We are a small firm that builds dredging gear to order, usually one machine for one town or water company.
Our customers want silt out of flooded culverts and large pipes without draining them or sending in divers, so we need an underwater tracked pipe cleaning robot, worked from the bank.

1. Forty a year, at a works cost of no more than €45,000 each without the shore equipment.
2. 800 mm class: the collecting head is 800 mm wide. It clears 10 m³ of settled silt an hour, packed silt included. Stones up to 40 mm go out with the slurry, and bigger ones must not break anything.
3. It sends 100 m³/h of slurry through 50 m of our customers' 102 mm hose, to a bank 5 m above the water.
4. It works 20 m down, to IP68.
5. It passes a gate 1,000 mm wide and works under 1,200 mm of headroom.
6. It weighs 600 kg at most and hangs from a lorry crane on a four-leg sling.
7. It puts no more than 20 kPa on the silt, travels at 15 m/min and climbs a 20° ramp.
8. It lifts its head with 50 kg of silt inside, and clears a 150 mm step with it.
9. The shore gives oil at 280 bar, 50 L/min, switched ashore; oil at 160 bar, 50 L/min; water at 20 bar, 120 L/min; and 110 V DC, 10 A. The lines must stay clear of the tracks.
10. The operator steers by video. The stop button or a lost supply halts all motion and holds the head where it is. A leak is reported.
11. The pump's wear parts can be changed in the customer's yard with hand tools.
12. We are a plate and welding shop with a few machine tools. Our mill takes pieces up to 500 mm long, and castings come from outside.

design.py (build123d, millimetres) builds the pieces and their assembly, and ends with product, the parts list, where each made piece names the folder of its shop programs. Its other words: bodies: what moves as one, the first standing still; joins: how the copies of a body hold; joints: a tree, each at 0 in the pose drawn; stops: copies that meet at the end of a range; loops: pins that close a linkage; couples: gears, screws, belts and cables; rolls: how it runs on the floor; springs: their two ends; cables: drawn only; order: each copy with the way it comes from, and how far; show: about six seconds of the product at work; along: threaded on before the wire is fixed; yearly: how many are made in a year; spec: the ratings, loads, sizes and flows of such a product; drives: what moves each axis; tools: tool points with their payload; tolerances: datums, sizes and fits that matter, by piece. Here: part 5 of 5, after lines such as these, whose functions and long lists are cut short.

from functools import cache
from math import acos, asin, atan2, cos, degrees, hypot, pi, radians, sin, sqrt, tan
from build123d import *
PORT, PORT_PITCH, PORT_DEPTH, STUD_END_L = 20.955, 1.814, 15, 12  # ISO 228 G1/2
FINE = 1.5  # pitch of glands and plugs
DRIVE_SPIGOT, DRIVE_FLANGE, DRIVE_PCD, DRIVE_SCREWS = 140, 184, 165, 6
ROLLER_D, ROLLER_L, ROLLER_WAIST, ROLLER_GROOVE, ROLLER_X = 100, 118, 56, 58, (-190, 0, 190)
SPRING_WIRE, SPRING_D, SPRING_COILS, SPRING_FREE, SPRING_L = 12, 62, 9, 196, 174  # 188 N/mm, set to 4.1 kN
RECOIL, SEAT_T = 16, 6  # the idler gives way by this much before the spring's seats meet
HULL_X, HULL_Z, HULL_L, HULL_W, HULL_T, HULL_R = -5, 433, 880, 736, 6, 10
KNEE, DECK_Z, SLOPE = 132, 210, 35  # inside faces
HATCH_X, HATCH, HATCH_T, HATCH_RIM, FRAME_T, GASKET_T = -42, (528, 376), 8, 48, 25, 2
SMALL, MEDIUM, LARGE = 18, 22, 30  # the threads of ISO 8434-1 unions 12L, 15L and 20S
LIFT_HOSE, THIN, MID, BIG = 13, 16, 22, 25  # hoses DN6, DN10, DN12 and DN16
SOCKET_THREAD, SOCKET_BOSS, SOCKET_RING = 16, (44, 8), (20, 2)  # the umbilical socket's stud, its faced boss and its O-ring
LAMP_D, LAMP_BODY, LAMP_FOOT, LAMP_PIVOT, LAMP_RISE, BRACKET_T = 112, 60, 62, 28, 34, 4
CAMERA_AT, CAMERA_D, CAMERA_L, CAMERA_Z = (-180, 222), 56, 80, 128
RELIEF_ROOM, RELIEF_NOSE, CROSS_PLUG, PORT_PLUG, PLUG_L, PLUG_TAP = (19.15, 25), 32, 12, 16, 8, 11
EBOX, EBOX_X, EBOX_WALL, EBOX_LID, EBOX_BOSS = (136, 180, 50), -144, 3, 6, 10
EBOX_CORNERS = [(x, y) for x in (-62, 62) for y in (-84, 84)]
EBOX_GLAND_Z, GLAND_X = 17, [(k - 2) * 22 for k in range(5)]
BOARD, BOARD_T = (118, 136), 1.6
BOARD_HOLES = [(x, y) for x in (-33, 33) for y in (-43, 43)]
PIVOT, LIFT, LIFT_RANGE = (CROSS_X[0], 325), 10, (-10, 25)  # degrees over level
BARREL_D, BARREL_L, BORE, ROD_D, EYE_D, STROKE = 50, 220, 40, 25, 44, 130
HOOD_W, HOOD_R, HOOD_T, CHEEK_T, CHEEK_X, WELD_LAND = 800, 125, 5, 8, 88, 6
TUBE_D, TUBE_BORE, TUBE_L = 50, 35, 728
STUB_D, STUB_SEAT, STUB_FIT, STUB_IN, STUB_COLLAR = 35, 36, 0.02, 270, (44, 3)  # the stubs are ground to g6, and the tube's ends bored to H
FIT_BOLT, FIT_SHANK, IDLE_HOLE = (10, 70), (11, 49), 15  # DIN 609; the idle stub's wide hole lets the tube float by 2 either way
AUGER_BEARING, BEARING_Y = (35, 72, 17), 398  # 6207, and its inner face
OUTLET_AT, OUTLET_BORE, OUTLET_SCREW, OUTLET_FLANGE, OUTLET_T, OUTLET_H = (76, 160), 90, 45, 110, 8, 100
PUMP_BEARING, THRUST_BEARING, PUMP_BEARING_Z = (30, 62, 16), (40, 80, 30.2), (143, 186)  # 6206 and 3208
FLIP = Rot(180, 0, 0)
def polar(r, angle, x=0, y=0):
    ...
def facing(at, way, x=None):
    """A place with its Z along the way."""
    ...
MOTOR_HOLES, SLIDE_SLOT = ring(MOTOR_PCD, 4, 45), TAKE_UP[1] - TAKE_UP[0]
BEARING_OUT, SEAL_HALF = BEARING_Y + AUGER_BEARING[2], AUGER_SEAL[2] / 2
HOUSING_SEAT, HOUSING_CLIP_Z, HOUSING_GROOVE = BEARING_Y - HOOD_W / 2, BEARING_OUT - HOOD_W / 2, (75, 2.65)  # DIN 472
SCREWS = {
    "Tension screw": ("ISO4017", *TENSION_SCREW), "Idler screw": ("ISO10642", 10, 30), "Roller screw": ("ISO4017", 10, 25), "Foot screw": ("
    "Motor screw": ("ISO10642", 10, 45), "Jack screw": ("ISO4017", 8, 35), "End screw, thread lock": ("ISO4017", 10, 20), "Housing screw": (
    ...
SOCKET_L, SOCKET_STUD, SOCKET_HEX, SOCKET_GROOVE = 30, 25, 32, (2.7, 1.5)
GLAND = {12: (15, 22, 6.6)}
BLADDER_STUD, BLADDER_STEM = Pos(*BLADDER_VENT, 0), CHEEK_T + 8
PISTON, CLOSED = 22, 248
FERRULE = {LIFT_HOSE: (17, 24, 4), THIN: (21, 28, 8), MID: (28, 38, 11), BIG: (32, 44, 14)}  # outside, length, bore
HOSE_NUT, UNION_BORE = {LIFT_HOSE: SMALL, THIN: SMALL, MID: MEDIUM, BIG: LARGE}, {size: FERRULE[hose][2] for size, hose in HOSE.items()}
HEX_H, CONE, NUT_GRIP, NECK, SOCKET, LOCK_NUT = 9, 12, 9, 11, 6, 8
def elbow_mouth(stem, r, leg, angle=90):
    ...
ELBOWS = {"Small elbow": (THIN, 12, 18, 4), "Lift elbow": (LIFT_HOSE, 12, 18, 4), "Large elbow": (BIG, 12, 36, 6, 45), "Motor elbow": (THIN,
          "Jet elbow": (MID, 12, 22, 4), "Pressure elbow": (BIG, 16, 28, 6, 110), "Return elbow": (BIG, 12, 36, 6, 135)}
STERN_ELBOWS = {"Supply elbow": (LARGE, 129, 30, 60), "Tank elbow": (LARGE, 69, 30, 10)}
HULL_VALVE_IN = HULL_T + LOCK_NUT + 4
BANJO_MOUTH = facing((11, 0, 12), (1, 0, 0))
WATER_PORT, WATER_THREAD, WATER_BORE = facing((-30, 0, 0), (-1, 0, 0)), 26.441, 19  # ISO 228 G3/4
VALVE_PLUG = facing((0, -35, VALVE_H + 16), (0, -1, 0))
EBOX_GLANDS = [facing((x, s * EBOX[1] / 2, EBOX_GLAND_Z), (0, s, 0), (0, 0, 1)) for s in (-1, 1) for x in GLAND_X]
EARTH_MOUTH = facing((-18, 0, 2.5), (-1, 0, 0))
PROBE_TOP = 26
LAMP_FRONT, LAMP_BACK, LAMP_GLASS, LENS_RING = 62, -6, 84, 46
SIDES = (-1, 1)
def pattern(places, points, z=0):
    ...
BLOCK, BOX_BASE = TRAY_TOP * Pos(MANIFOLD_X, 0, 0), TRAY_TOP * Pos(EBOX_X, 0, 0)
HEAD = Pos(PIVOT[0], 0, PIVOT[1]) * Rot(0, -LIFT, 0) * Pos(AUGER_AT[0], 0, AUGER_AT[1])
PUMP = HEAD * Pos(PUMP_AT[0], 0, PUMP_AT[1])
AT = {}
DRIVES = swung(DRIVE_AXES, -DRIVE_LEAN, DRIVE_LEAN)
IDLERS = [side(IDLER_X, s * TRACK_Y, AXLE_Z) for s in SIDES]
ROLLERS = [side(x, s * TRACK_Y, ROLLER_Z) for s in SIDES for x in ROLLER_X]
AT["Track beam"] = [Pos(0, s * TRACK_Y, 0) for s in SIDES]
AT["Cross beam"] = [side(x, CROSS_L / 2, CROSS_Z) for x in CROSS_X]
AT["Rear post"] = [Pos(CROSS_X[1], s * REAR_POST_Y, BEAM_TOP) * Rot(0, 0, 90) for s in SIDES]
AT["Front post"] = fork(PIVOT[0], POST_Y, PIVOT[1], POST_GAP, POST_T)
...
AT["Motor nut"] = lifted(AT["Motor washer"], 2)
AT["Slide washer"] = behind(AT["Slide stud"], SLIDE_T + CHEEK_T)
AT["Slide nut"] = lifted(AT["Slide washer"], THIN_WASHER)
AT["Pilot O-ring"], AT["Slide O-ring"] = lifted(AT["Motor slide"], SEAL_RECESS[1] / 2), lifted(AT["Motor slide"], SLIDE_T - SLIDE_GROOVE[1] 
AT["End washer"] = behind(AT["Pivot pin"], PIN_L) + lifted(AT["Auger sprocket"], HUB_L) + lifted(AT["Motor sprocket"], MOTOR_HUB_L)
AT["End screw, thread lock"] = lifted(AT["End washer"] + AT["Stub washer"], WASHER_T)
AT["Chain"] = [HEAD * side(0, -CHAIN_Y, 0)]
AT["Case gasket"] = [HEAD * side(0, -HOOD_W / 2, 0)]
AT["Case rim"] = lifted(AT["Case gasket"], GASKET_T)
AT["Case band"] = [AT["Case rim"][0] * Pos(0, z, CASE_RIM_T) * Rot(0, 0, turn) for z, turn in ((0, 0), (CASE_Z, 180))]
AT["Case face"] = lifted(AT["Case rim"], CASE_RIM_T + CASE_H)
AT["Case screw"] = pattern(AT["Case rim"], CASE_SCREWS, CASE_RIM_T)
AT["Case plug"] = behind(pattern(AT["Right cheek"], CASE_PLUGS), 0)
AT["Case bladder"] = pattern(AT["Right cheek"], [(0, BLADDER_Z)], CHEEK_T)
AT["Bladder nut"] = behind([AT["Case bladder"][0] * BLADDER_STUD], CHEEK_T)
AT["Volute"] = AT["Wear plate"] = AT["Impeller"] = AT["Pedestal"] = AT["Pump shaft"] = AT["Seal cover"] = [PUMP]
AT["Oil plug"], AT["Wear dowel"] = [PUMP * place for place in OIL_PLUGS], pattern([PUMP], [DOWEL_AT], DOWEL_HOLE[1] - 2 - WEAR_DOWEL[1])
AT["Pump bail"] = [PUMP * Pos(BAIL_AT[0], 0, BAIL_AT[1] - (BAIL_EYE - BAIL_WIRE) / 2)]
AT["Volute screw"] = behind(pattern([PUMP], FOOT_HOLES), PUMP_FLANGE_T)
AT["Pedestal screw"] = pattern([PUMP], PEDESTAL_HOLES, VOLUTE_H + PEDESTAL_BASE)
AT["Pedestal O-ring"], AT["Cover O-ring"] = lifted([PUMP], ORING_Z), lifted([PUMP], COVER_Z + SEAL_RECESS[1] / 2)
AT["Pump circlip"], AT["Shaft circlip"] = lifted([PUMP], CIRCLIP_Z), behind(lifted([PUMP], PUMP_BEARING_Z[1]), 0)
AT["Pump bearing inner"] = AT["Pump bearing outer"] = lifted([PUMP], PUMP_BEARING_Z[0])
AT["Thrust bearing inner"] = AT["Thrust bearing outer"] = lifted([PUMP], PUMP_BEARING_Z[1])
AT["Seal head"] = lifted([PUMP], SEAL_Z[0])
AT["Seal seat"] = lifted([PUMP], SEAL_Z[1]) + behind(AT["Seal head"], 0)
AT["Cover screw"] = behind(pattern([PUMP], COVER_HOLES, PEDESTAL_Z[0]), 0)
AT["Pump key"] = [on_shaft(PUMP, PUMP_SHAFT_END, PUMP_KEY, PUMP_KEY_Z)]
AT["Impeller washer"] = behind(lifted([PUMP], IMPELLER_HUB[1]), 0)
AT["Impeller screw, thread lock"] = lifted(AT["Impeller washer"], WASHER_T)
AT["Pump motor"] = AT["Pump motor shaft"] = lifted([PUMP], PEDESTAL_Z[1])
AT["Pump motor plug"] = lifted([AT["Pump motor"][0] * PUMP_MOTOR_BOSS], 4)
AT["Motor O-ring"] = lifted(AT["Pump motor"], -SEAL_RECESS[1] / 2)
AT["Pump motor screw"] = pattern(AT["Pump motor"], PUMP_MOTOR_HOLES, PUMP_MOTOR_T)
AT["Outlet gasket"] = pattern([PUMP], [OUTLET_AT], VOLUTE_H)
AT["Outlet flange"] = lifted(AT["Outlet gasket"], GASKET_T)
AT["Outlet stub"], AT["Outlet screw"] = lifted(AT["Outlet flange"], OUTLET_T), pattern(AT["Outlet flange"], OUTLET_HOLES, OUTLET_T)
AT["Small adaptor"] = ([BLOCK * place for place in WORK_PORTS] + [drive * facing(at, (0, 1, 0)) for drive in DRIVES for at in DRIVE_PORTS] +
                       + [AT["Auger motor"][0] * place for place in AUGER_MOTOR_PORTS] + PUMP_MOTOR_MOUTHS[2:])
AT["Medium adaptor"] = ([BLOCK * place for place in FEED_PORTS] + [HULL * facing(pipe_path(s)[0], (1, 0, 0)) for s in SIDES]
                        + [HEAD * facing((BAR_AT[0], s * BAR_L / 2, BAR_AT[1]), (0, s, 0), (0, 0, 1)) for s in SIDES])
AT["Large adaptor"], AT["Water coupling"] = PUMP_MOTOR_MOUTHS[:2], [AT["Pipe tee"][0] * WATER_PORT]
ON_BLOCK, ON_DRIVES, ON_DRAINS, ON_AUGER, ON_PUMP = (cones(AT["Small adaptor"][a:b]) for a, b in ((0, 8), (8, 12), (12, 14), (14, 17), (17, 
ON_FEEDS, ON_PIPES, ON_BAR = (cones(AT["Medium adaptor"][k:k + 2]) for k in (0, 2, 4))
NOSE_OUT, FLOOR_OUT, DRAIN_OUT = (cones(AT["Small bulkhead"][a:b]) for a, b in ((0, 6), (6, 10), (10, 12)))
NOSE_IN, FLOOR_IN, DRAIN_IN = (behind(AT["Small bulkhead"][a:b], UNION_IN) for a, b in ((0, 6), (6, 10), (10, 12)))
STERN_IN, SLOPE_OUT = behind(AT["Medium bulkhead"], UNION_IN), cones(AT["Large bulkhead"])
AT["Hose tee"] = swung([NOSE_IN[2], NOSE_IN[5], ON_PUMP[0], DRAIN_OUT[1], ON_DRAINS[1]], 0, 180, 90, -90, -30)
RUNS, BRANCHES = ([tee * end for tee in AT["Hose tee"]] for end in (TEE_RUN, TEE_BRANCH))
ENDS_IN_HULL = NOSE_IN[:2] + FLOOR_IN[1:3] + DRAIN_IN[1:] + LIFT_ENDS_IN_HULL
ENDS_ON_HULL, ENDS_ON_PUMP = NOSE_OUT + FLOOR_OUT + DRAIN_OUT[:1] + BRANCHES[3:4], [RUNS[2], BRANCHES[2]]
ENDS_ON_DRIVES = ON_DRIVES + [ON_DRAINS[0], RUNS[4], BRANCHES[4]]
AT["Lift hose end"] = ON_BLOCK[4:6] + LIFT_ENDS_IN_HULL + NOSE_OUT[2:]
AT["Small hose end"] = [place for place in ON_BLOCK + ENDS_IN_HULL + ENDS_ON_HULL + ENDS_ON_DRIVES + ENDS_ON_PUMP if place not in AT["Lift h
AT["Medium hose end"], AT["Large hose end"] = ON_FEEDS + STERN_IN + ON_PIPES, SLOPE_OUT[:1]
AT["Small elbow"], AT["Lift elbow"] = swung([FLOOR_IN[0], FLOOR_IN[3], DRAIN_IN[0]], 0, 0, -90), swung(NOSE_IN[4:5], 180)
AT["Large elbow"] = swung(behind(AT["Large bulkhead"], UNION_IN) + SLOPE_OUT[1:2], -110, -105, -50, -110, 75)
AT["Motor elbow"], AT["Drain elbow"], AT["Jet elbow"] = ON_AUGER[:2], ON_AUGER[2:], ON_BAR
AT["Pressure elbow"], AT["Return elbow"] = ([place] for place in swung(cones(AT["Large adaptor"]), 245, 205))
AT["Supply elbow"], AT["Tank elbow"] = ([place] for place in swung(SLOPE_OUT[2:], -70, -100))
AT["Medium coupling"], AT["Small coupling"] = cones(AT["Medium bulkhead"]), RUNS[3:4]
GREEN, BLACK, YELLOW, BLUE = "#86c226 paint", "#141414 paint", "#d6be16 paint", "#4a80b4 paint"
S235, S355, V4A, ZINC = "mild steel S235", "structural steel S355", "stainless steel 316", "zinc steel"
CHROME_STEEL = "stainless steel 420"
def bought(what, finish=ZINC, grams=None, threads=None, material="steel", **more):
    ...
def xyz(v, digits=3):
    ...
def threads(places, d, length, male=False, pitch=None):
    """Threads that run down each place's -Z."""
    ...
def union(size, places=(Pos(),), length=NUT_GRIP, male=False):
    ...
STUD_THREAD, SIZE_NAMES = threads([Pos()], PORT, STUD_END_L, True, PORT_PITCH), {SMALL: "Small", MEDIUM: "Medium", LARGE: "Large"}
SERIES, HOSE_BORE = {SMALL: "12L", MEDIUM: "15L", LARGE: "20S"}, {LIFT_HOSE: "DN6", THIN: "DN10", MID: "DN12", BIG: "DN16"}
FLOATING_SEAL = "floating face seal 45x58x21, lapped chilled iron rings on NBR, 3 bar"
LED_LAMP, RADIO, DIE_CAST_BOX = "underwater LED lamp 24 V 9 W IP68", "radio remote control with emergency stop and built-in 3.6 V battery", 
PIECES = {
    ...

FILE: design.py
    **{f"{name} hose end": bought(f"crimp hose fitting {HOSE_BORE[hose]} with swivel nut {SERIES[HOSE_NUT[hose]]}", threads=union(HOSE_NUT[hose]))
       for name, hose in (("Lift", LIFT_HOSE), ("Small", THIN), ("Medium", MID), ("Large", BIG))},
    **{name: bought(f"crimp hose elbow {HOSE_BORE[hose]} with swivel nut {SERIES[HOSE_NUT[hose]]}, stem {stem}, radius {r}", threads=union(HOSE_NUT[hose]))
       for name, (hose, stem, r, *_) in ELBOWS.items()},
    **{name: bought(f"swivel elbow {SERIES[size]}, stem {stem}, with flat-face coupling ISO 16028, 350 bar", threads=union(size)) for name, (size, stem, *_) in STERN_ELBOWS.items()},
    **{f"{SIZE_NAMES[size]} coupling": bought(f"flat-face coupling ISO 16028 with swivel nut {SERIES[size]}", threads=union(size)) for size in (SMALL, MEDIUM)},
    "Water coupling": bought("water quick coupling plug G3/4, 35 bar", "brass", None, threads([Pos()], WATER_THREAD, STUD_END_L, True, PORT_PITCH), "brass"),
    "Pipe tee": bought("butt-weld tee 25 mm with G3/4 branch", GREEN, threads=threads([WATER_PORT], WATER_THREAD, PORT_DEPTH, pitch=PORT_PITCH), material=S235),
    **{name: bought(f"proportional solenoid valve 4/3, ISO 4401-03, {flow} L/min, 24 V 30 W, spring centred with A and B open to tank", "dark grey paint", 2000)
       for name, flow in (("Valve", 12), ("Lift valve", 4), ("Auger valve", 25))},
    "Compensator": bought("pressure compensator, sandwich plate ISO 4401-03, 8 bar, with shuttle", "dark grey paint", 1000),
    "Relief valve": bought("relief valve cartridge G1/2, 160 bar, 60 L/min", threads=STUD_THREAD),
    "Hull valve": bought("housing relief valve M30x2, 0.3 bar, with bonded seal and test port", "stainless steel", None, union(LARGE, [Pos()], HULL_VALVE_IN, True), V4A),
    **{name: bought(f"taper plug DIN 906 M{d}x{FINE}", threads=threads([Pos()], d, PLUG_L, True, FINE)) for name, d in (("Port plug", PORT_PLUG), ("Cross plug", CROSS_PLUG))},
    **{name: bought(f"stainless taper plug DIN 906 M{CROSS_PLUG}x{FINE}", "stainless steel", None, threads([Pos()], CROSS_PLUG, PLUG_L, True, FINE), V4A) for name in ("Oil plug", "Case plug", "Cap plug")},
    "Case bladder": bought("diaphragm pressure compensator 100 mL, NBR, on a sealed M12x1.5 bulkhead stud", "stainless steel", 250, threads([BLADDER_STUD], CROSS_PLUG, BLADDER_STEM, True, FINE), V4A),
    "Cross bolt": bought("fit bolt DIN 609 M10x70, shank 11 k6", threads=threads([Pos(0, 0, -FIT_SHANK[1] - 1.5)], FIT_BOLT[0], FIT_BOLT[1] - FIT_SHANK[1] - 1.5, True)),
    "Earth lug": bought("ring terminal M5, 1.5 mm2", "zinc steel", material="copper"),
    "Electrical box": bought(DIE_CAST_BOX, "light grey paint", None, threads(pattern([Pos()], BOARD_HOLES, EBOX_BOSS), 3, 8) + threads(pattern([Pos()], EBOX_CORNERS, EBOX[2]), 4, 10)
                             + threads(EBOX_GLANDS, 12, EBOX_WALL, pitch=FINE), "aluminium"),
    "Box lid": bought(DIE_CAST_BOX, "light grey paint", material="aluminium"),
    "Converter": bought("potted DC-DC converter 110 V to 24 V, 240 W", "aluminium", 450, material="aluminium"),
    "Terminal rail": bought("terminal rail, 10 ways, with fuse 4 A", "light grey plastic", 220, material="PA6"),
    "Leak probe": bought("optical leak probe M12 for oil and water, 5 V", "black plastic", 30, threads([Pos()], 12, 15, True, FINE), "PA6"),
    "Lamp": bought(LED_LAMP, "stainless steel", 750, threads([facing((s * LAMP_FOOT / 2, -LAMP_RISE, 0), (s, 0, 0)) for s in SIDES], 8, 14), V4A),
    "Lamp face": bought(LED_LAMP, "#1c2420 plastic", 25, material="PC"),
    "Lamp lenses": bought(LED_LAMP, "#aab5b0 plastic", 20, material="PC"),
    "Camera": bought("underwater video camera 24 V 3 W IP68", "#55585c paint", 450, threads([facing((0, y, 0), (0, 0, -1)) for y in (-14, 14)], 6, 10), V4A),
    "Handset": bought(RADIO, "#e2603a plastic", 800, material="PA6"),
    "Handset keys": bought(RADIO, "#3a3836 plastic", 20, material="PA6"),
    "Handset guard": bought(RADIO, "#262826 plastic", 250, material="PA6"),
    "Hull gland": bought(f"cable gland M12x{FINE} with O-ring, IP68 to 10 bar", "stainless steel", None, threads([Pos()], 12, 8, True, FINE), V4A),
    "Box gland": {"bought": "GLAND M12"},
    "Umbilical socket": bought("power inlet socket, wet-mate, 8 poles, 110 V 10 A, with O-ring flange", "stainless steel", 120, threads([Pos()], SOCKET_THREAD, SOCKET_STUD, True, FINE), V4A),
    **{f"{name} bearing {part}": bought(what, "steel") for part in ("inner", "outer")
       for name, what in (("Pump", "ball bearing 6206-2Z 30x62x16"), ("Thrust", "double row angular contact ball bearing 3208-2Z 40x80x30.2"))},
    **{f"Auger bearing {part}": bought("stainless ball bearing S6207 35x72x17", "stainless steel", material="stainless steel 420") for part in ("inner", "outer")},
    **{name: bought(FLOATING_SEAL, "steel", 50) for name in ("Auger seal", "Auger seal ring")},
    **{f"{name} O-ring": {"bought": f"ORING {size}", "material": "rubber NBR"} for name, size in (("Pedestal", "163x3"), ("Motor", "80x2"), ("Cover", "100x2"), ("Pilot", "82x2"), ("Slide", "73x3"),
                                                                                                  ("Carrier", "35x2"), ("Cap", "82x2"), ("Socket", "20x2"))},
    "Shaft circlip": bought("circlip DIN 471 40x1.75", "blackened steel", material="spring steel", flexible=True),
    "Pump circlip": bought("circlip DIN 472 80x2.5", "blackened steel", material="spring steel", flexible=True),
    "Auger circlip": bought("stainless circlip DIN 472 72x2.5", "stainless steel", material="stainless spring steel", flexible=True),
    "Pump key": bought("parallel key DIN 6885 A 8x7x36", "stainless steel", material=CHROME_STEEL),
    "Wear dowel": {"bought": "ISO2338 6x16"},
    "Tension nut": {"bought": "ISO4032 M16"}, "Spring nut": {"bought": "ISO4035 M16"}, "Jack nut": {"bought": "ISO4032 M8"}, "Slide nut": {"bought": "ISO4032 M8"}, "Cross nut": {"bought": "ISO7040 M10"},
    "Motor nut": {"bought": "ISO7040 M10"}, "Ballast nut": {"bought": "ISO7040 M10"}, "Socket nut": {"bought": f"ISO4035 M{SOCKET_THREAD}x{FINE}"}, "Bladder nut": {"bought": f"ISO4035 M{CROSS_PLUG}x{FINE}"},
    **{name: {"bought": "ISO7089 M10"} for name in ("Axle washer", "Foot washer", "Cross washer", "Motor washer", "Ballast washer")}, **{name: {"bought": "ISO7089 M8"} for name in ("Stud washer", "Slide washer")},
    **{name: {"bought": f"{kind} M{d}x{length}"} for name, (kind, d, length) in SCREWS.items()},
}
# A4-80 throughout. Every screw and nut of the running gear and the head goes in with thread lock, which also seals those of the chain case.
for name in (*SCREWS, "Tension nut", "Spring nut", "Cross bolt", "Cross nut", "Cross washer", "Motor nut", "Motor washer", "Socket nut", "Bladder nut",
             "Axle washer", "Foot washer", "Stud washer", "Slide washer", "Slide nut", "Jack nut", "Ballast nut", "Ballast washer", "Wear dowel"):
    PIECES[name] |= {"material": V4A, "finish": "dark grey paint" if name in ("Hatch screw", "Case screw", "Side screw", "Sprocket screw, thread lock", "Pump motor screw") else "stainless steel"}
PIECES["Hoist plug"]["finish"] = GREEN
PIECES["Pump bail"]["flexible"] = True  # its legs are spread by 7 each to pass the lug


# ================================================================ Hoses and cables
def socket(hose):
    return Pos(0, 0, FERRULE[hose][1] - SOCKET)


def straight(place, hose=THIN):
    """Where the hose leaves the straight fitting that is screwed on at the place."""
    return place * Pos(0, 0, NECK) * socket(hose)


def gland_mouths(d):
    return [Pos(0, 0, GLAND[d][1] + 2), Pos(0, 0, -10) * FLIP]


# Where a hose or cable leaves each piece, along Z.
MOUTHS = {
    **{name: [elbow_mouth(*shape) * socket(hose)] for name, (hose, *shape) in ELBOWS.items()}, "Banjo": [BANJO_MOUTH * socket(LIFT_HOSE)],
    "Hull gland": gland_mouths(12), "Box gland": gland_mouths(12), "Umbilical socket": [Pos(0, 0, -SOCKET_STUD) * FLIP],
    **{name: [VALVE_PLUG * Pos(0, 0, -5)] for name in ("Valve", "Lift valve", "Auger valve")},
    "Lamp": [facing((0, 8, LAMP_BACK - 8), (0, 0, -1))], "Camera": [facing((0, -CAMERA_D / 2 + 2, 20), (0, -1, 0))], "Leak probe": [Pos(0, 0, PROBE_TOP)], "Converter": [facing((55, 0, 14), (1, 0, 0))],
    "Terminal rail": [facing((x, 24, 20), (0, 1, 0)) for x in (-35, 5, 35)] + [facing((s * 49.5, -12, 20), (s, 0, 0)) for s in (1, -1)],
    "Earth lug": [EARTH_MOUTH],
    "Driver board": [facing((x, s * (BOARD[1] / 2 - 3), EBOX_GLAND_Z - EBOX_BOSS - 1), (0, s, 0)) for s in SIDES for x in GLAND_X],
}


def out_of(name, k=1, mouth=0):
    return AT[name][k - 1] * MOUTHS[name][mouth]


def outwards(gland, k):
    return out_of(gland, k, 1) * FLIP, out_of(gland, k)


def from_board(k):
    return out_of("Driver board", 1, k - 1), out_of("Box gland", k)


def lead(d, *stations, start="chassis", end="chassis"):
    """A hose or cable through its stations: mouths, which give it a direction, and points that it sweeps. It goes into the last mouth."""
    stations = (*stations[:-1], stations[-1] * FLIP)
    points = [s.position if isinstance(s, Location) else Vector(s) for s in stations]
    legs = [(b - a).normalized() for a, b in zip(points, points[1:])]
    ways = [s.z_axis.direction if isinstance(s, Location) else (legs[k - 1] + legs[k]).normalized() for k, s in enumerate(stations)]
    return {"d": d, "finish": "#232325 rubber", "through": [[start if 2 * k < len(points) - 1 else end, xyz(p, 1), xyz(v)] for k, (p, v) in enumerate(zip(points, ways))]}


WIRE, UMBILICAL, EARTH = 6, 10, 3

# Supply rails. The hydraulic power pack, the jet pump and the control cabinet stay on shore; the umbilical's hoses end at the couplings on the stern.
#   Oil for the pump motor, 280 bar, 50 L/min: its own circuit in DN16, by the supply and tank elbows and through the hull; it is switched on shore.
#     62 N m take 228 bar, and the robot's hoses and fittings 11 more.
#   Oil for the valve bank, 160 bar, 46 L/min at most: DN12 from the two medium couplings. Four valves, each behind its compensator, work both travel
#     drives (10 L/min each, 4 while dredging; their brakes open on the oil's pressure), the lift cylinders (4 L/min) and the auger motor (22 L/min).
#   Drain, under 2 bar: the cases of all four motors, to the small coupling.
#   Water, 20 bar, 120 L/min: from its coupling by the tee and both jet pipes to the jet bar.
#   110 V DC, 2.5 A: socket on the stern, fuse on the terminal rail, converter. The same cable carries RS-485, video and the earth core,
#     which is bonded to the tray and so to the hull. On shore the supply is isolated, and an insulation monitor trips it.
#   24 V, 10 A: converter, terminal rail, driver board J1. J2 to J5 switch the valves' eight coils (1.25 A each, four at once, a 2 A fuse to each valve):
#     J2 the right track's, J3 the left track's and J4 the lift's, each with a shunt that holds its current, and J5 the auger's.
#     J7 and J8 the lamps (0.4 A each, fused at 1 A); J9 feeds the camera (0.2 A) and takes its video; J11 has RS-485 and video on a screened cable of their own.
#   5 V, 0.1 A: made on the board, for its controller, its RS-485 driver and the leak probe on J10.
#   The handset's stop button, and the leak probe, open the 110 V and stop the power pack on shore: all valves centre, the brakes close and the cylinders lock.
CABLES = [
    # Jet water: from the pipes to the jet bar
    lead(MID, straight(ON_PIPES[0], MID), (700, -450, 705), (815, -435, 665), out_of("Jet elbow"), end="head"),
    lead(MID, straight(ON_PIPES[1], MID), (785, 290, 670), (855, 310, 630), out_of("Jet elbow", 2), end="head"),
    # Pump motor: through the hull, and over to the head. The hose is ISO 18752 compact spiral DN16, 350 bar, which bends to R100;
    # a loop and an arch, both wider than that at every height of the head, take up the lift
    lead(BIG, out_of("Large elbow", 3), (-110, -175, 590), (55, -185, 570), out_of("Large elbow")),
    lead(BIG, out_of("Large elbow", 4), (-200, 205, 530), (45, 270, 520), out_of("Large elbow", 2)),
    lead(BIG, out_of("Pressure elbow"), (450, -295, 755), (540, -365, 790), (640, -325, 835), (665, -215, 850), (595, -120, 815), straight(SLOPE_OUT[0], BIG), start="head"),
    lead(BIG, out_of("Return elbow"), facing((345, 60, 830), (-15, 14, 3)), facing((305, 180, 830), (4, 22, -3)), facing((360, 265, 785), (15, 8, -12)),
         out_of("Large elbow", 5), start="head"),
    # Valve bank: pressure and return
    lead(MID, straight(STERN_IN[0], MID), (-195, -255, 505), (40, -240, 520), straight(ON_FEEDS[0], MID)),
    lead(MID, straight(STERN_IN[1], MID), (-175, 255, 495), (35, 240, 495), straight(ON_FEEDS[1], MID)),
    # Auger motor
    lead(THIN, straight(ON_BLOCK[6]), (150, -190, 530), straight(NOSE_IN[0])),
    lead(THIN, straight(ON_BLOCK[7]), (130, 180, 550), (235, 155, 590), (275, -55, 540), straight(NOSE_IN[1])),
    lead(THIN, straight(NOSE_OUT[0]), (575, -140, 520), (680, -30, 530), (790, -65, 565), out_of("Motor elbow"), end="head"),
    lead(THIN, straight(NOSE_OUT[1]), (635, -120, 485), (755, -15, 540), (825, -65, 575), out_of("Motor elbow", 2), end="head"),
    # Case drains: auger motor, pump motor, hull, travel drives
    lead(THIN, out_of("Drain elbow"), (760, -55, 575), (650, 50, 525), (610, 75, 540), straight(BRANCHES[2]), start="head", end="head"),
    lead(THIN, straight(RUNS[2]), (490, 240, 635), (425, 220, 705), (445, 95, 720), straight(DRAIN_OUT[0]), start="head"),
    lead(THIN, out_of("Small elbow", 3), (115, 100, 575), (-90, 130, 575), straight(DRAIN_IN[1])),
    lead(THIN, straight(BRANCHES[3]), (-500, 100, 360), straight(BRANCHES[4])),
    lead(THIN, straight(RUNS[4]), (-475, -25, 155), straight(ON_DRAINS[0])),
    # Lift cylinders
    lead(LIFT_HOSE, straight(ON_BLOCK[4], LIFT_HOSE), (105, -180, 485), (265, -155, 475), straight(RUNS[0], LIFT_HOSE)),
    lead(LIFT_HOSE, straight(ON_BLOCK[5], LIFT_HOSE), (60, 150, 525), straight(RUNS[1], LIFT_HOSE)),
    lead(LIFT_HOSE, straight(BRANCHES[0], LIFT_HOSE), (365, 10, 465), out_of("Lift elbow")),
    lead(LIFT_HOSE, straight(BRANCHES[1], LIFT_HOSE), (305, -40, 505), (310, -170, 510), straight(NOSE_IN[3], LIFT_HOSE)),
    lead(LIFT_HOSE, straight(NOSE_OUT[2], LIFT_HOSE), (575, -165, 470), (600, -215, 490), out_of("Banjo"), end="right barrel"),
    lead(LIFT_HOSE, straight(NOSE_OUT[3], LIFT_HOSE), (575, -215, 530), out_of("Banjo", 2), end="right barrel"),
    lead(LIFT_HOSE, straight(NOSE_OUT[4], LIFT_HOSE), (575, 165, 470), (600, 215, 490), out_of("Banjo", 3), end="left barrel"),
    lead(LIFT_HOSE, straight(NOSE_OUT[5], LIFT_HOSE), (580, 210, 525), out_of("Banjo", 4), end="left barrel"),
    # Travel drives
    lead(THIN, straight(ON_BLOCK[0]), (-135, -195, 505), out_of("Small elbow")),
    lead(THIN, straight(ON_BLOCK[1]), (-115, 180, 550), (-215, 150, 595), (-315, -100, 585), straight(FLOOR_IN[1])),
    lead(THIN, straight(ON_BLOCK[2]), (-105, -200, 520), (-230, -130, 545), (-315, 75, 595), straight(FLOOR_IN[2])),
    lead(THIN, straight(ON_BLOCK[3]), (-100, 200, 510), out_of("Small elbow", 2)),
    *[lead(THIN, straight(a), straight(b)) for a, b in zip(FLOOR_OUT, ON_DRIVES)],
    # Socket to the terminal rail; rail to the earth screw, to the converter and back, and to the board
    lead(UMBILICAL, out_of("Umbilical socket"), (-335, 25, 465), (-260, 140, 455), (-55, 180, 455), out_of("Terminal rail")),
    lead(EARTH, out_of("Terminal rail", 1, 3), out_of("Earth lug")),
    lead(WIRE, out_of("Terminal rail", 1, 2), (135, 155, 470), (190, 40, 455), (145, -65, 465), out_of("Converter")),
    lead(WIRE, *from_board(10), (-80, 160, 475), (0, 155, 475), out_of("Terminal rail", 1, 1)),
    lead(WIRE, *from_board(5), (-120, -145, 475), (-85, -120, 480), (-110, 15, 480), (-75, 65, 480), out_of("Terminal rail", 1, 4)),
    # Board to the valves: J2 to J5, in the order of the stations
    lead(WIRE, *from_board(1), (-175, -160, 525), (-110, -90, 590), out_of("Valve")),
    lead(WIRE, *from_board(2), (-150, -165, 535), (-95, -135, 595), out_of("Valve", 2)),
    lead(WIRE, *from_board(3), (-125, -160, 535), (-30, -90, 620), out_of("Lift valve")),
    lead(WIRE, *from_board(4), (-50, -145, 565), (35, -85, 625), out_of("Auger valve")),
    # Board to the lamps, the camera and the leak probe
    lead(WIRE, *from_board(7), (-80, 145, 490), (25, 120, 500), (80, 70, 535), (260, -100, 590), *outwards("Hull gland", 1), (360, -130, 695), (300, -155, 690), out_of("Lamp")),
    lead(WIRE, *from_board(6), (-300, 140, 500), (-340, -105, 555), *outwards("Hull gland", 2), (-370, -170, 700), (-345, -215, 705), out_of("Lamp", 2)),
    lead(WIRE, *from_board(8), (-170, 180, 545), *outwards("Hull gland", 3), out_of("Camera")),
    lead(WIRE, *from_board(9), (-160, 170, 525), (-105, 145, 540), out_of("Leak probe")),
]


def c(name, *numbers):
    """The names of a piece's copies: those numbered, or all."""
    return [f"{name}-{k}" for k in numbers or range(1, len(AT[name]) + 1)]


def every(*names):
    return [copy for name in names for copy in c(name)]


def hose_ends(places):
    """The names of the straight DN10 and DN6 hose ends that stand at these places."""
    return [f"{name}-{AT[name].index(place) + 1}" for place in places for name in ("Small hose end", "Lift hose end") if place in AT[name]]


def place_of(copy):
    name, _, number = copy.rpartition("-")
    return AT[name][int(number) - 1]


def way(place, local=(0, 0, 1)):
    return xyz((place * Pos(*local)).position - place.position, 6)


def joined(how, these, others):
    """Joins in pairs; a shorter second list is shared out evenly."""
    return [[a, others[k * len(others) // len(these)], how] for k, a in enumerate(these)]


def put(copies, travel, local=(0, 0, 1)):
    """Steps that bring each copy in along an axis of its own."""
    steps = {}
    for copy in copies:
        steps.setdefault(tuple(v + 0 for v in way(place_of(copy), local)), []).append(copy)
    return [{"put": names, "from": list(direction), "travel": travel} for direction, names in steps.items()]


def singly(copies, travel, local=(0, 0, 1)):
    return [step for copy in copies for step in put([copy], travel, local)]


def bring(copies, direction, travel):
    return [{"put": copies, "from": list(direction), "travel": travel}]


def threaded(copy, travel, *moves):
    """A copy that leaves its place along its axis, and then by further moves."""
    return [{"put": [copy], "path": [[travel * v for v in way(place_of(copy))], *map(xyz, moves)]}]

def through_hatch(copies, travel):
    """Small parts that are handed in through the hatch."""
    steps = []
    for copy in copies:
        x, y, _ = (place_of(copy) * Pos(0, 0, travel)).position
        steps += threaded(copy, travel, (HULL_X + HATCH_X - x, -y, 0), (0, 0, 300))
    return steps


def past_valves(copies, travel=70):
    """Hose ends that reach the manifold from over the electrical box, once the tray is in."""
    steps = []
    for copy in copies:
        x, y, z = (place_of(copy) * Pos(0, 0, travel)).position
        steps += threaded(copy, travel, (0, 0, HULL_Z + KNEE - z), (BOX_BASE.position.X - x, 0, 0), (0, -y, 0), (0, 0, 200))
    return steps


def pin_ends(name):
    """The pins' washers or screws: under the hull from behind, and from above at the cylinders."""
    ways = [(-1100, 0, 0), (0, 0, 400), [450 * v for v in way(HEAD)]]
    return [step for k, copy in enumerate(c(name)[:6]) for step in threaded(copy, 60 if k < 2 else 22, ways[k // 2])]


def round_tube(name):
    """The cross bolts' washers or nuts come from the front, round the side of the tube that the flight leaves free."""
    steps = []
    for copy, hand in zip(c(name), (-1, 1, -1)):
        x, _, z = way(place_of(copy))
        points = [Vector(*polar(56, degrees(atan2(z, x)) + hand * turn)) for turn in range(0, 181, 45)]
        steps += threaded(copy, 30, *[(b.X - a.X, 0, b.Y - a.Y) for a, b in zip(points, points[1:])], (200, 0, 0))
    return steps


def off_scallops(name):
    """The auger motor's washers or nuts go on in the scallops behind its flange."""
    return [step for copy, at in zip(c(name), MOTOR_HOLES) for step in threaded(copy, 20, way(AT["Auger motor"][0], (*at, 0)))]


def first(*copies):
    return [{"put": list(copies)}]


def group(name, steps):
    return [{"group": name, "steps": steps}]


def screw_in(*names):
    return [step for name in names for step in put(c(name), SCREWS[name][2] + 5)]


def bearing(kind, k, travel=40, local=(0, 0, 1)):
    return put(c(f"{kind} bearing inner", k) + c(f"{kind} bearing outer", k), travel, local)


ABOVE, BELOW, BACKWARD = (0, 0, 1), (0, 0, -1), (0, 0, -1)
HEAD_UP, HEAD_AHEAD = way(HEAD), way(HEAD, (1, 0, 0))
NAMES = ("right", "left")
WHEELS = [(f"{n} idler", f"Idler-{k}", f"Idler axle-{k}") for k, n in enumerate(NAMES, 1)] + [(f"roller {k}", f"Track roller-{k}", f"Roller axle-{k}") for k in range(1, len(ROLLERS) + 1)]

BODIES = {
    "chassis": c("Hull tub"),
    **{f"{n} sprocket": c("Track sprocket", k) + c("Travel hub", k) + c("Sprocket screw, thread lock")[(k - 1) * DRIVE_SCREWS:k * DRIVE_SCREWS] for k, n in enumerate(NAMES, 1)},
    **{f"{n} yoke": c("Yoke bar", k) + c("Yoke arm", 2 * k - 1, 2 * k) + c("Spring seat", k) + c("Idler axle", k) + c("Idler screw", 2 * k - 1, 2 * k) for k, n in enumerate(NAMES, 1)},
    **{body: [wheel] for body, wheel, _ in WHEELS},
    "head": every("Hood shell", "Grid bar", "Wear lip", "Right cheek", "Left cheek", "Duct back", "Duct front", "Duct side", "Pump flange", "Lift arm", "Arm bush", "Hood lug", "Bar bracket", "Jet bar",
                  "Jet nozzle", "Jet elbow", "Bearing housing", "Auger bearing outer", "Auger circlip", "Auger seal", "Cap O-ring", "Cap plug", "Bearing cap", "Housing screw", "Cap screw", "Jack boss", "Jack screw",
                  "Jack nut", "Auger motor", "Motor slide", "Motor screw", "Motor washer", "Motor nut", "Pilot O-ring", "Slide O-ring", "Slide stud", "Slide washer", "Slide nut", "Motor elbow", "Drain elbow", "Chain",
                  "Case gasket", "Case rim", "Case band", "Case face", "Case screw", "Case plug", "Volute", "Wear plate", "Wear dowel", "Pedestal", "Volute screw", "Pedestal screw", "Pedestal O-ring",
                  "Pump circlip", "Oil plug", "Pump bearing outer", "Thrust bearing outer", "Seal seat", "Seal cover", "Cover O-ring", "Cover screw", "Pump motor", "Motor O-ring", "Pump motor screw",
                  "Large adaptor", "Pressure elbow", "Return elbow", "Outlet gasket", "Outlet flange", "Outlet stub", "Outlet screw", "Case bladder", "Bladder nut", "Pump bail", "Pump motor plug")
    + c("Clamp cap", 3, 4) + c("Clamp base", 3, 4) + c("Clamp screw", 5, 6, 7, 8) + c("Pivot pin", 5, 6) + c("End washer", 5, 6) + c("End screw, thread lock", 5, 6)
    + c("Small adaptor", 15, 16, 17, 18) + c("Medium adaptor", 5, 6) + c("Hose tee", 3) + hose_ends(ENDS_ON_PUMP),
    "auger": every("Auger tube", "Drive stub", "Idle stub", "Right flight", "Left flight", "Paddle", "Cross bolt", "Cross washer", "Cross nut", "Auger bearing inner", "Auger sprocket",
                   "Seal carrier", "Carrier O-ring", "Auger seal ring", "Bearing spacer", "Stub washer")
    + c("End washer", 7) + c("End screw, thread lock", 7, 9),
    "auger pinion": every("Auger motor shaft", "Motor sprocket") + c("End washer", 8) + c("End screw, thread lock", 8),
    "impeller": every("Impeller", "Pump shaft", "Shaft circlip", "Pump bearing inner", "Thrust bearing inner", "Seal head", "Pump key", "Impeller washer", "Impeller screw, thread lock", "Pump motor shaft"),
    **{f"{n} barrel": c("Cylinder barrel", k) + c("Banjo", 2 * k - 1, 2 * k) for k, n in enumerate(NAMES, 1)},
    **{f"{n} rod": c("Cylinder rod", k) for k, n in enumerate(NAMES, 1)},
}

# Welds are MAG: butt welds in the hull's seams, the jet pipes, the flights and the case band, fillets elsewhere.
# Those of the hull, the duct and the pipes are continuous. The outlet is TIG welded.
JOINS = (
    [[a, b, "weld"] for a in c("Cross beam") for b in c("Track beam")]
    + joined("weld", every("Motor plate", "Tension plate", "Beam end", "Track skid"), c("Track beam") * 4) + joined("weld", c("Yoke rail"), c("Track beam"))
    + joined("weld", c("Spring seat", 1, 2), c("Yoke bar")) + joined("weld", c("Towing eye"), c("Cross beam"))
    + joined("weld", c("Front post"), c("Cross beam", 1)) + joined("weld", c("Rear post"), c("Cross beam", 2))
    + joined("weld", c("Front post"), c("Post pad", 1, 2)) + joined("weld", c("Rear post"), c("Post pad", 3, 4)) + joined("weld", c("Yoke arm"), c("Yoke bar"))
    + joined("weld", every("Hull nose", "Hull stern", "Deck", "Hull foot", "Floor rib", "Side frame") + c("Stud", 1, 2, 3, 4) + c("Clamp base", 1, 2), c("Hull tub"))
    + joined("weld", every("Hull nose", "Hull stern", "Hatch frame", "Side frame", "Hoist socket") + c("Stud", 5, 6), c("Deck")) + joined("weld", c("Tail eye"), c("Tail plate"))
    + joined("weld", c("Hoist socket"), c("Side frame", 3, 4, 5, 6)) + joined("weld", c("Socket boss"), c("Hull stern"))
    + joined("weld", c("Hull lug") + c("Lamp bracket", 1), c("Hull nose")) + joined("weld", every("Tail", "Hoop post") + c("Lamp bracket", 2), c("Hull stern")) + joined("weld", every("Tail plate", "Hoop post"), c("Tail"))
    + joined("weld", c("Hose hoop"), c("Hoop post"))
    + joined("weld", every("Right jet pipe", "Left jet pipe"), c("Pipe tee")) + joined("weld", c("Jet nozzle"), c("Jet bar"))
    + joined("weld", every("Right cheek", "Left cheek", "Wear lip", "Duct back", "Duct front", "Duct side", "Lift arm", "Hood lug", "Bar bracket", "Grid bar", "Jack boss"), c("Hood shell"))
    + [[a, b, "weld"] for a in every("Duct back", "Duct front", "Pump flange") for b in c("Duct side")] + joined("weld", every("Duct back", "Duct front"), c("Pump flange"))
    + joined("weld", every("Right flight", "Left flight", "Paddle"), c("Auger tube"))
    + [[a, b, "weld"] for name in ("Right flight", "Left flight") for a, b in zip(c(name), c(name)[1:])]
    + [[a, b, "weld"] for a in c("Case band") for b in every("Case rim", "Case face")] + [c("Case band") + ["weld"]] + joined("weld", c("Outlet stub"), c("Outlet flange"))
    # Bearings and seals are drawn at their nominal sizes; their seats are tight by their tolerances, but for the outer ring of the lower
    # pump bearing, which floats. The parts of the face seals grip by their rubber rings, cups and bellows
    + joined("press", c("Arm bush"), c("Lift arm")) + joined("press", c("Auger bearing outer"), c("Bearing housing")) + joined("press", c("Auger seal"), c("Bearing housing"))
    + joined("press", c("Auger bearing inner"), every("Drive stub", "Idle stub")) + joined("press", c("Auger seal ring"), c("Seal carrier"))
    + joined("press", c("Thrust bearing outer") + c("Seal seat", 1), c("Pedestal")) + joined("press", c("Seal seat", 2), c("Seal cover"))
    + joined("press", every("Pump bearing inner", "Thrust bearing inner", "Seal head"), c("Pump shaft")) + joined("press", c("Wear dowel"), c("Pump flange"))
    + joined("snap", c("Pump bail"), c("Pedestal")) + joined("rests", c("Handset"), c("Hatch"))
)


def hinge(name, on, moves, place, axis=(0, 1, 0), **more):
    return {"name": name, "type": "hinge", "on": on, "moves": moves, "at": xyz(place.position), "axis": list(axis), **more}


LIFT_SWING = [a - LIFT for a in LIFT_RANGE]
JOINTS = (
    [hinge(f"{n} track", "chassis", f"{n} sprocket", place) for n, place in zip(NAMES, DRIVES)]
    + [{"name": f"{n} recoil", "type": "slide", "on": "chassis", "moves": f"{n} yoke", "at": xyz(place.position), "axis": [1, 0, 0], "range": [-RECOIL, 0]} for n, place in zip(NAMES, IDLERS)]
    + [hinge(body, on, body, place_of(wheel)) for (body, wheel, _), on in zip(WHEELS, [f"{n} yoke" for n in NAMES] + ["chassis"] * len(ROLLERS))]
    + [hinge("lift", "chassis", "head", Pos(PIVOT[0], 0, PIVOT[1]), (0, -1, 0), range=LIFT_SWING), hinge("auger", "head", "auger", HEAD),
       hinge("auger pinion", "head", "auger pinion", AT["Auger motor"][0]), hinge("impeller", "head", "impeller", PUMP * Pos(0, 0, PUMP_BEARING_Z[1]), HEAD_UP)]
    + [hinge(f"{n} cylinder swing", "chassis", f"{n} barrel", place) for n, place in zip(NAMES, AT["Cylinder barrel"])]
    + [{"name": f"{n} cylinder", "type": "slide", "on": f"{n} barrel", "moves": f"{n} rod", "at": xyz(place.position), "axis": way(place, (1, 0, 0)),
        "range": [round(CLOSED - CYLINDER_L, 2), round(CLOSED + STROKE - CYLINDER_L, 2)]} for n, place in zip(NAMES, AT["Cylinder barrel"])]
)

FRAME_STEPS = (
    first("Cross beam-1") + bring(c("Track beam", 1), (0, -1, 0), 50) + bring(c("Cross beam", 2), (0, 1, 0), 50) + bring(c("Track beam", 2), (0, 1, 0), 50)
    + put(c("Yoke rail"), 220, (1, 0, 0)) + bring(c("Track skid"), ABOVE, 30) + bring(every("Tension plate", "Beam end"), BELOW, 140) + bring(c("Motor plate", 1), (0, 1, 0), 30) + bring(c("Motor plate", 2), (0, -1, 0), 30) + put(c("Towing eye"), 30, (1, 0, 0))
    + bring(c("Front post", 2, 3), ABOVE, 30) + bring(c("Front post", 1, 4) + c("Rear post"), ABOVE, 30) + bring(c("Post pad"), ABOVE, 30)
)
YOKE_STEPS = [step for k, n in enumerate(NAMES, 1) for step in group(  # the spring is set on the bench, by the nut behind it
    f"{n} yoke", first(f"Yoke bar-{k}") + put(c("Yoke arm", 2 * k - 1, 2 * k), 30) + put(c("Spring seat", k), 20) + put(c("Tension screw", k), 330) + put(c("Recoil spring", k), 330, BACKWARD)
    + put(c("Spring seat", k + 2), 240, BACKWARD) + put(c("Spring nut", k), 150) + put(c("Tension nut", k + 2), 90, BACKWARD)
    + bring(c("Idler", k) + c("Idler axle", k), (1, 0, 0), 150) + put(c("Idler screw", 2 * k - 1, 2 * k), 35))]
RUNNING_GEAR_STEPS = (
    YOKE_STEPS + bring([f"@{n} yoke" for n in NAMES], (1, 0, 0), 570) + [step for copy in c("Tension nut", 1, 2) for step in threaded(copy, 35, (0, 0, -110))]
    + [step for _, wheel, axle in WHEELS[2:] for step in bring([wheel, axle], BELOW, 90)] + put(c("Axle washer"), 10) + screw_in("Roller screw")
    + [step for k in (1, 2) for step in put(c("Travel drive", k) + c("Travel hub", k), 130)] + put(c("Drive screw"), 125) + put(c("Track sprocket"), 90) + screw_in("Sprocket screw, thread lock")
    + put(c("Small adaptor", *range(9, 15)), 20) + put(c("Hose tee", 5), 20) + put(hose_ends(ENDS_ON_DRIVES), 20)
)
HULL_STEPS = (
    first("Hull tub-1") + bring(every("Hull foot", "Floor rib"), BELOW, 30) + put(c("Stud", 1, 2, 3, 4), 250)
    + [step for copy in c("Side frame") for step in bring([copy], (1, 0, 0), 760)] + put(every("Hull nose", "Hull stern"), 150, (1, 0, 0))
    + group("deck", first("Deck-1") + put(c("Hatch frame"), 30) + put(c("Hoist socket"), 45) + put(c("Stud", 5, 6), 20)) + bring(["@deck"], ABOVE, 50)
    + put(c("Hull lug"), 30, (1, 0, 0)) + put(every("Lamp bracket", "Socket boss"), 30) + put(c("Clamp base", 1, 2), 30, (0, -1, 0))
    + group("tail", first("Tail-1") + bring(c("Tail plate"), BELOW, 120) + put(c("Tail eye"), 120, (1, 0, 0)) + bring(c("Hoop post"), (0, -1, 0), 30) + bring(c("Hose hoop"), ABOVE, 30)) + bring(["@tail"], (-1, 0, 0), 30)
    + put(c("Right jet pipe"), 40, way(AT["Clamp cap"][0], (0, 1, 0))) + bring(c("Pipe tee"), (0, 1, 0), 30) + put(c("Left jet pipe"), 40, way(AT["Clamp cap"][1], (0, 1, 0)))
)
TRAY_STEPS = (
    first("Tray-1") + put(every("Converter", "Terminal rail", "Electrical box", "Earth lug"), 30) + screw_in("Tray screw", "Earth screw") + put(c("Leak probe"), 20) + put(c("Box gland"), 12)
    + put(c("Driver board"), 60) + screw_in("Board screw") + put(c("Box lid"), 20) + screw_in("Lid screw")
    + group("valve bank", first("Manifold-1") + put(c("Compensator"), 20) + put(every("Valve", "Lift valve", "Auger valve"), 20) + screw_in("Valve screw") + put(c("Relief valve"), 40)
            + put(every("Port plug", "Cross plug") + c("Small adaptor", *range(1, 9)) + c("Medium adaptor", 1, 2), 20))
    + bring(["@valve bank"], ABOVE, 100) + screw_in("Manifold screw")
)
FITTING_STEPS = (
    group("socket", first("Umbilical socket-1") + put(c("Socket O-ring"), 30, BACKWARD)) + bring(["@socket"], (-1, 0, 0), 30)
    + put(c("Hull gland"), 12) + screw_in("Hoist plug") + put(every("Small bulkhead", "Medium bulkhead", "Large bulkhead", "Hull valve"), 40)
    + through_hatch(every("Small lock nut", "Medium lock nut", "Large lock nut", "Socket nut"), 70)
    # The hoses are made up first, and laid in with one end screwed on; the other goes on to the manifold once the tray is in.
    + through_hatch(c("Hose tee", 1, 2) + c("Medium hose end", 3, 4) + hose_ends(ENDS_IN_HULL) + every("Small elbow", "Lift elbow") + c("Large elbow", 1, 2, 3, 4), 20)
    + group("valve tray", TRAY_STEPS) + bring(["@valve tray"], ABOVE, 230) + put(c("Camera post"), 20) + put(c("Stud washer"), 10) + screw_in("Stud screw")
    + past_valves(hose_ends(ON_BLOCK) + c("Medium hose end", 1, 2))
    + put(c("Medium adaptor", 3, 4) + c("Hose tee", 4) + c("Water coupling"), 20) + put(every("Small coupling", "Medium coupling", "Supply elbow", "Tank elbow", "Large hose end") + c("Large elbow", 5), 20)
    + put(c("Medium hose end", 5, 6) + hose_ends(ENDS_ON_HULL), 20)
    + put(c("Camera"), 20) + screw_in("Camera screw") + put(c("Clamp cap", 1, 2), 30, (0, 1, 0)) + put(c("Clamp screw", 1, 2, 3, 4), 45)
    + [step for k in (1, 2) for step in bring(c("Lamp", k) + c("Lamp face", k) + c("Lamp lenses", k), way(AT["Lamp bracket"][k - 1]), 90)] + screw_in("Lamp screw")
)
HOOD_STEPS = (
    first("Hood shell-1") + put(c("Grid bar"), 260, (1, 0, 0)) + singly(c("Wear lip"), 20) + bring(c("Right cheek"), (0, -1, 0), 20) + bring(c("Left cheek"), (0, 1, 0), 20)
    + put(c("Duct back"), 40, (-1, 0, -1)) + put(c("Duct front"), 40) + bring(c("Duct side", 1), (0, -1, 0), 20) + bring(c("Duct side", 2), (0, 1, 0), 20) + put(c("Pump flange"), 20)
    + put(c("Lift arm"), 40, (-1, 0, 0)) + put(c("Hood lug"), 40, (-0.5, 0.866, 0)) + put(every("Bar bracket", "Jack boss"), 20)
)
AUGER_STEPS = first("Auger tube-1") + put(c("Paddle"), 30, (1, 0, 0)) + [step for name in ("Right flight", "Left flight") for step in singly(c(name), 130, (0, 1 if name[0] == "L" else -1, 0))]
CARTRIDGE_STEPS = [  # stub, seal, bearing and housing are put together on the bench, and go through the cheek as one
    step for k, (n, stub_copy) in enumerate(zip(NAMES, every("Drive stub", "Idle stub")), 1)
    for step in group(f"{n} housing", first(f"Bearing housing-{k}") + put(c("Auger seal", k), 30) + bearing("Auger", k) + put(c("Auger circlip", k), 20))
    + group(f"{n} cartridge", first(stub_copy) + [step for name in ("Carrier O-ring", "Seal carrier", "Auger seal ring", "Bearing spacer") for step in put(c(name, k), 80)]
            + bring([f"@{n} housing"], way(STUBS[k - 1]), 80) + (put(c("Stub washer"), 15) + put(c("End screw, thread lock", 9), 25) if n == "left" else []))]
ORDER = (
    FRAME_STEPS + RUNNING_GEAR_STEPS
    + group("hull", HULL_STEPS + FITTING_STEPS) + bring(["@hull"], ABOVE, 100) + put(c("Foot washer"), 10) + screw_in("Foot screw")
    + [{"put": c("Track", k), "in_place": "wound"} for k in (1, 2)]  # endless belts, laid on with the idlers drawn back, which gives 70 of slack for the 63 that the horns need
    + put(c("Side spacer"), 30) + bring(c("Right side plate"), (0, -1, 0), 50) + bring(c("Left side plate"), (0, 1, 0), 50) + screw_in("Side screw")
    + group("auger", AUGER_STEPS)
    + group("jet bar", first("Jet bar-1") + put(c("Jet nozzle"), 20) + put(c("Medium adaptor", 5, 6), 20) + put(c("Jet elbow"), 20))
    + group("case", first("Case rim-1") + singly(c("Case band"), 20) + put(c("Case face"), 20))
    + group("outlet", first("Outlet flange-1") + put(c("Outlet stub"), 20))
    + group("rotor", first("Pump shaft-1") + bearing("Thrust", 1, 170, BACKWARD) + put(c("Shaft circlip"), 140) + bearing("Pump", 1, 110, BACKWARD))
    + group("seal cover", first("Seal cover-1") + put(c("Seal seat", 2), 20, BACKWARD) + put(c("Cover O-ring"), 10))
    + group("pedestal", first("Pedestal-1") + put(c("Pedestal O-ring"), 20, BACKWARD) + put(c("Seal seat", 1), 50, BACKWARD) + bring(["@rotor"], HEAD_UP, 180) + put(c("Pump circlip"), 30)
            + put(c("Seal head"), 85, BACKWARD) + bring(["@seal cover"], way(HEAD, BELOW), 60) + screw_in("Cover screw") + put(c("Oil plug"), 15) + put(c("Pump bail"), 20, (1, 0, 0))
            + put(c("Pump key"), 8) + put(c("Impeller"), 45, BACKWARD) + put(c("Impeller washer"), 60) + screw_in("Impeller screw, thread lock"))
    + group("auger drive", first("Motor slide-1") + put(c("Pilot O-ring"), 10, BACKWARD) + put(every("Auger motor", "Auger motor shaft"), 75, BACKWARD) + screw_in("Motor screw")
            + off_scallops("Motor washer") + off_scallops("Motor nut")
            + put(c("Slide O-ring"), 70) + put(c("Small adaptor", 15, 16, 17), 20))
    + group("pump", first("Volute-1") + put(c("Wear plate"), 30, BACKWARD) + bring(["@pedestal"], HEAD_UP, 110) + screw_in("Pedestal screw") + put(c("Motor O-ring"), 10) + bring(every("Pump motor", "Pump motor shaft", "Pump motor plug"), HEAD_UP, 50)
            + singly(c("Pump motor screw"), 30) + put(c("Outlet gasket"), 10) + bring(["@outlet"], HEAD_UP, 20) + screw_in("Outlet screw") + put(c("Large adaptor") + c("Small adaptor", 18), 20)
            + singly(every("Pressure elbow", "Return elbow") + c("Hose tee", 3) + hose_ends(ENDS_ON_PUMP), 20))
    + CARTRIDGE_STEPS
    + group("head", HOOD_STEPS + put(c("Arm bush"), 15) + [step for copy in c("Case plug") for step in threaded(copy, 15, [250 * v for v in HEAD_AHEAD])] + screw_in("Slide stud")
            + put(c("Case bladder"), 20) + threaded("Bladder nut-1", 10, [250 * v for v in HEAD_UP])
            + bring(["@auger"], HEAD_AHEAD, 220) + bring(["@right cartridge"], (0, -1, 0), 140) + bring(["@left cartridge"], (0, 1, 0), 140) + screw_in("Housing screw")
            + put(c("Cross bolt"), FIT_BOLT[1] + 5) + round_tube("Cross washer") + round_tube("Cross nut")
            + put(c("Cap O-ring"), 30) + put(c("Bearing cap"), 20) + screw_in("Cap screw") + put(c("Cap plug"), 15) + put(c("Jack nut"), 10) + screw_in("Jack screw")
            + bring(["@auger drive"], (0, 1, 0), 70) + put(c("Slide washer"), 15) + put(c("Slide nut"), 15) + singly(every("Motor elbow", "Drain elbow"), 20)
            + put(every("Auger sprocket", "Motor sprocket"), 45) + put(c("End washer", 7, 8), 10) + put(c("End screw, thread lock", 7, 8), 25) + [{"put": c("Chain"), "in_place": "wound"}]
            + put(c("Case gasket"), 60) + bring(["@case"], (0, -1, 0), 60) + screw_in("Case screw")
            + put(c("Clamp cap", 3, 4), 70, (1, 0, 0)) + bring(["@jet bar"], way(HEAD, (0, 0, -1)), 14) + put(c("Clamp base", 3, 4), 30, (0, 1, 0)) + put(c("Clamp screw", 5, 6, 7, 8), 45)
            + put(c("Wear dowel"), 15) + bring(["@pump"], HEAD_UP, 30) + screw_in("Volute screw"))
    + [step for k in (1, 2) for step in bring(c("Cylinder barrel", k) + c("Cylinder rod", k), (1, 0, 0), 70)] + singly(c("Pivot pin", 3, 4), 60)
    + bring(["@head"], (1, 0, 0), 300) + singly(c("Pivot pin", 1, 2, 5, 6), 60)
    + pin_ends("End washer") + pin_ends("End screw, thread lock") + put(c("Banjo"), 15)
    + singly(c("Ballast plate"), 30) + screw_in("Ballast screw") + put(c("Ballast washer"), 110) + put(c("Ballast nut"), 110)
    + put(c("Hatch gasket"), 10) + put(c("Hatch"), 20) + screw_in("Hatch screw") + put(every("Handset", "Handset keys", "Handset guard"), 30)
)

product = {
    "name": "Underwater tracked pipe cleaning robot",
    "yearly": 40,
    "pieces": PIECES,
    "bodies": BODIES,
    "joins": JOINS,
    "joints": JOINTS,
    "stops": [{"joint": f"{n} recoil", "at": at, "between": pair} for k, n in enumerate(NAMES, 1) for at, pair in ((0, [f"Yoke bar-{k}", f"Tension screw-{k}"]), (-RECOIL, c("Spring seat", k, k + 2)))],
    "springs": [{"copy": f"Recoil spring-{k + 1}", "from": ["chassis", xyz(place.position)], "to": [f"{n} yoke", xyz((place * Pos(0, 0, SPRING_L)).position)]}
                for k, (n, place) in enumerate(zip(NAMES, AT["Recoil spring"]))],

    "loops": [{"between": [f"{n} rod", "head"], "at": xyz(place.position), "axis": [0, 1, 0]} for n, place in zip(NAMES, AT["Cylinder rod"])],
    "couples": [{"follows": f"{n} idler", "drive": f"{n} track", "between": [f"Idler-{k}", f"Track sprocket-{k}"], "belt": f"Track-{k}"} for k, n in enumerate(NAMES, 1)]
    + [{"follows": body, "drive": f"{NAMES[k // len(ROLLER_X)]} track", "between": [wheel, f"Track sprocket-{k // len(ROLLER_X) + 1}"], "belt": f"Track-{k // len(ROLLER_X) + 1}"} for k, (body, wheel, _) in enumerate(WHEELS[2:])]
    + [{"follows": "auger pinion", "drive": "auger", "between": ["Motor sprocket-1", "Auger sprocket-1"], "belt": "Chain-1"}],
    "drives": [{"joint": f"{n} track", "by": [f"Travel drive-{k}", f"Travel hub-{k}"], "rated": 950, "peak": 1180, "speed": 130, "brake": True} for k, n in enumerate(NAMES, 1)] + [
        # Both cylinders lift, piped in parallel, and their check valves are the brake
        {"joint": "lift", "by": ["Cylinder barrel-1", "Cylinder rod-1"], "rated": 4000, "peak": 4500, "speed": 8, "brake": True},
        {"joint": "auger", "by": ["Auger motor-1", "Auger motor shaft-1"], "rated": 430, "peak": 450, "speed": 480},
        {"joint": "impeller", "by": ["Pump motor-1", "Pump motor shaft-1"], "rated": 62, "peak": 70, "speed": 15600}],
    "rolls": {"along": [1, 0, 0], "wheels": [[f"{n} track", f"Track sprocket-{k}"] for k, n in enumerate(NAMES, 1)]},
    "tools": [{"on": "Wear lip-1", "at": xyz((HEAD * Pos(LIP_X, 0, LIP_Z)).position), "payload_kg": 50}],  # a hood and duct full of silt
    "tolerances": {
        "Bearing housing": {"general": "ISO 2768-mK", "features": [{"at": [AUGER_BEARING[1] / 2, 0, HOUSING_CLIP_Z - 7], "size": [-0.03, 0], "ra": 1.6}]},
        # M7 for the thrust bearing and H7 for the one that floats; the journals are ground over size, so the inner rings are tight
        "Pedestal": {"features": [{"at": [THRUST_BEARING[1] / 2, 0, PUMP_BEARING_Z[1] + 15], "size": [-0.03, 0], "ra": 1.6},
                                  {"at": [PUMP_BEARING[1] / 2, 0, PUMP_BEARING_Z[0] + 8], "size": [0, 0.03], "ra": 1.6}]},
        "Pump shaft": {"features": [{"at": [-b[0] / 2, 0, z + 8], "size": [0, high], "ra": 0.8} for b, z, high in zip((PUMP_BEARING, THRUST_BEARING), PUMP_BEARING_Z, (0.011, 0.013))]},
        **{name: {"features": [{"at": [STUB_D / 2, 0, BEARING_OUT - 8], "size": [0, 0.013], "ra": 0.8}, {"at": [(STUB_SEAT - STUB_FIT) / 2, 0, TUBE_L / 2 - 10], "size": [-0.005, 0.011], "ra": 0.8}]}
           for name in ("Drive stub", "Idle stub")},
        "Auger tube": {"features": [{"at": [STUB_SEAT / 2, 0, s * (TUBE_L / 2 - 10)], "size": "H7", "ra": 1.6} for s in SIDES]},
        "together": [["Auger tube", "Drive stub"]]},
    "cables": CABLES,
    "order": ORDER,
    "show": [{"move": {"lift": -LIFT + 1}, "seconds": 1.2}, {"move": {"roll": 500, "auger": 720, "impeller": 2880}, "seconds": 3, "steady": True},
             {"move": {"lift": LIFT_SWING[1], "auger": 1080, "impeller": 4320}, "seconds": 1.5}, {"move": {"lift": 0, "roll": 0}, "seconds": 1.5}],
    "spec": {
        "grams": 595000, "size": [None, 850, None], "ip": 68, "depth_m": 20, "volts": 110,
        "mates": [["Manifold-1", "G1/2"]],
        "flows": [{"of": "water", "bar": 2.5, "in": xyz((HEAD * Pos(-HOOD_R - 10, 30, 40)).position), "out": xyz((AT["Outlet stub"][0] * Pos(0, 0, OUTLET_H - 10)).position), "bore": 40}],
        "loads": [{"in": "Volute-1", "bar": 2.5}, {"in": "Manifold-1", "bar": 160}, {"joint": "auger", "newton_metres": 450}]},
}
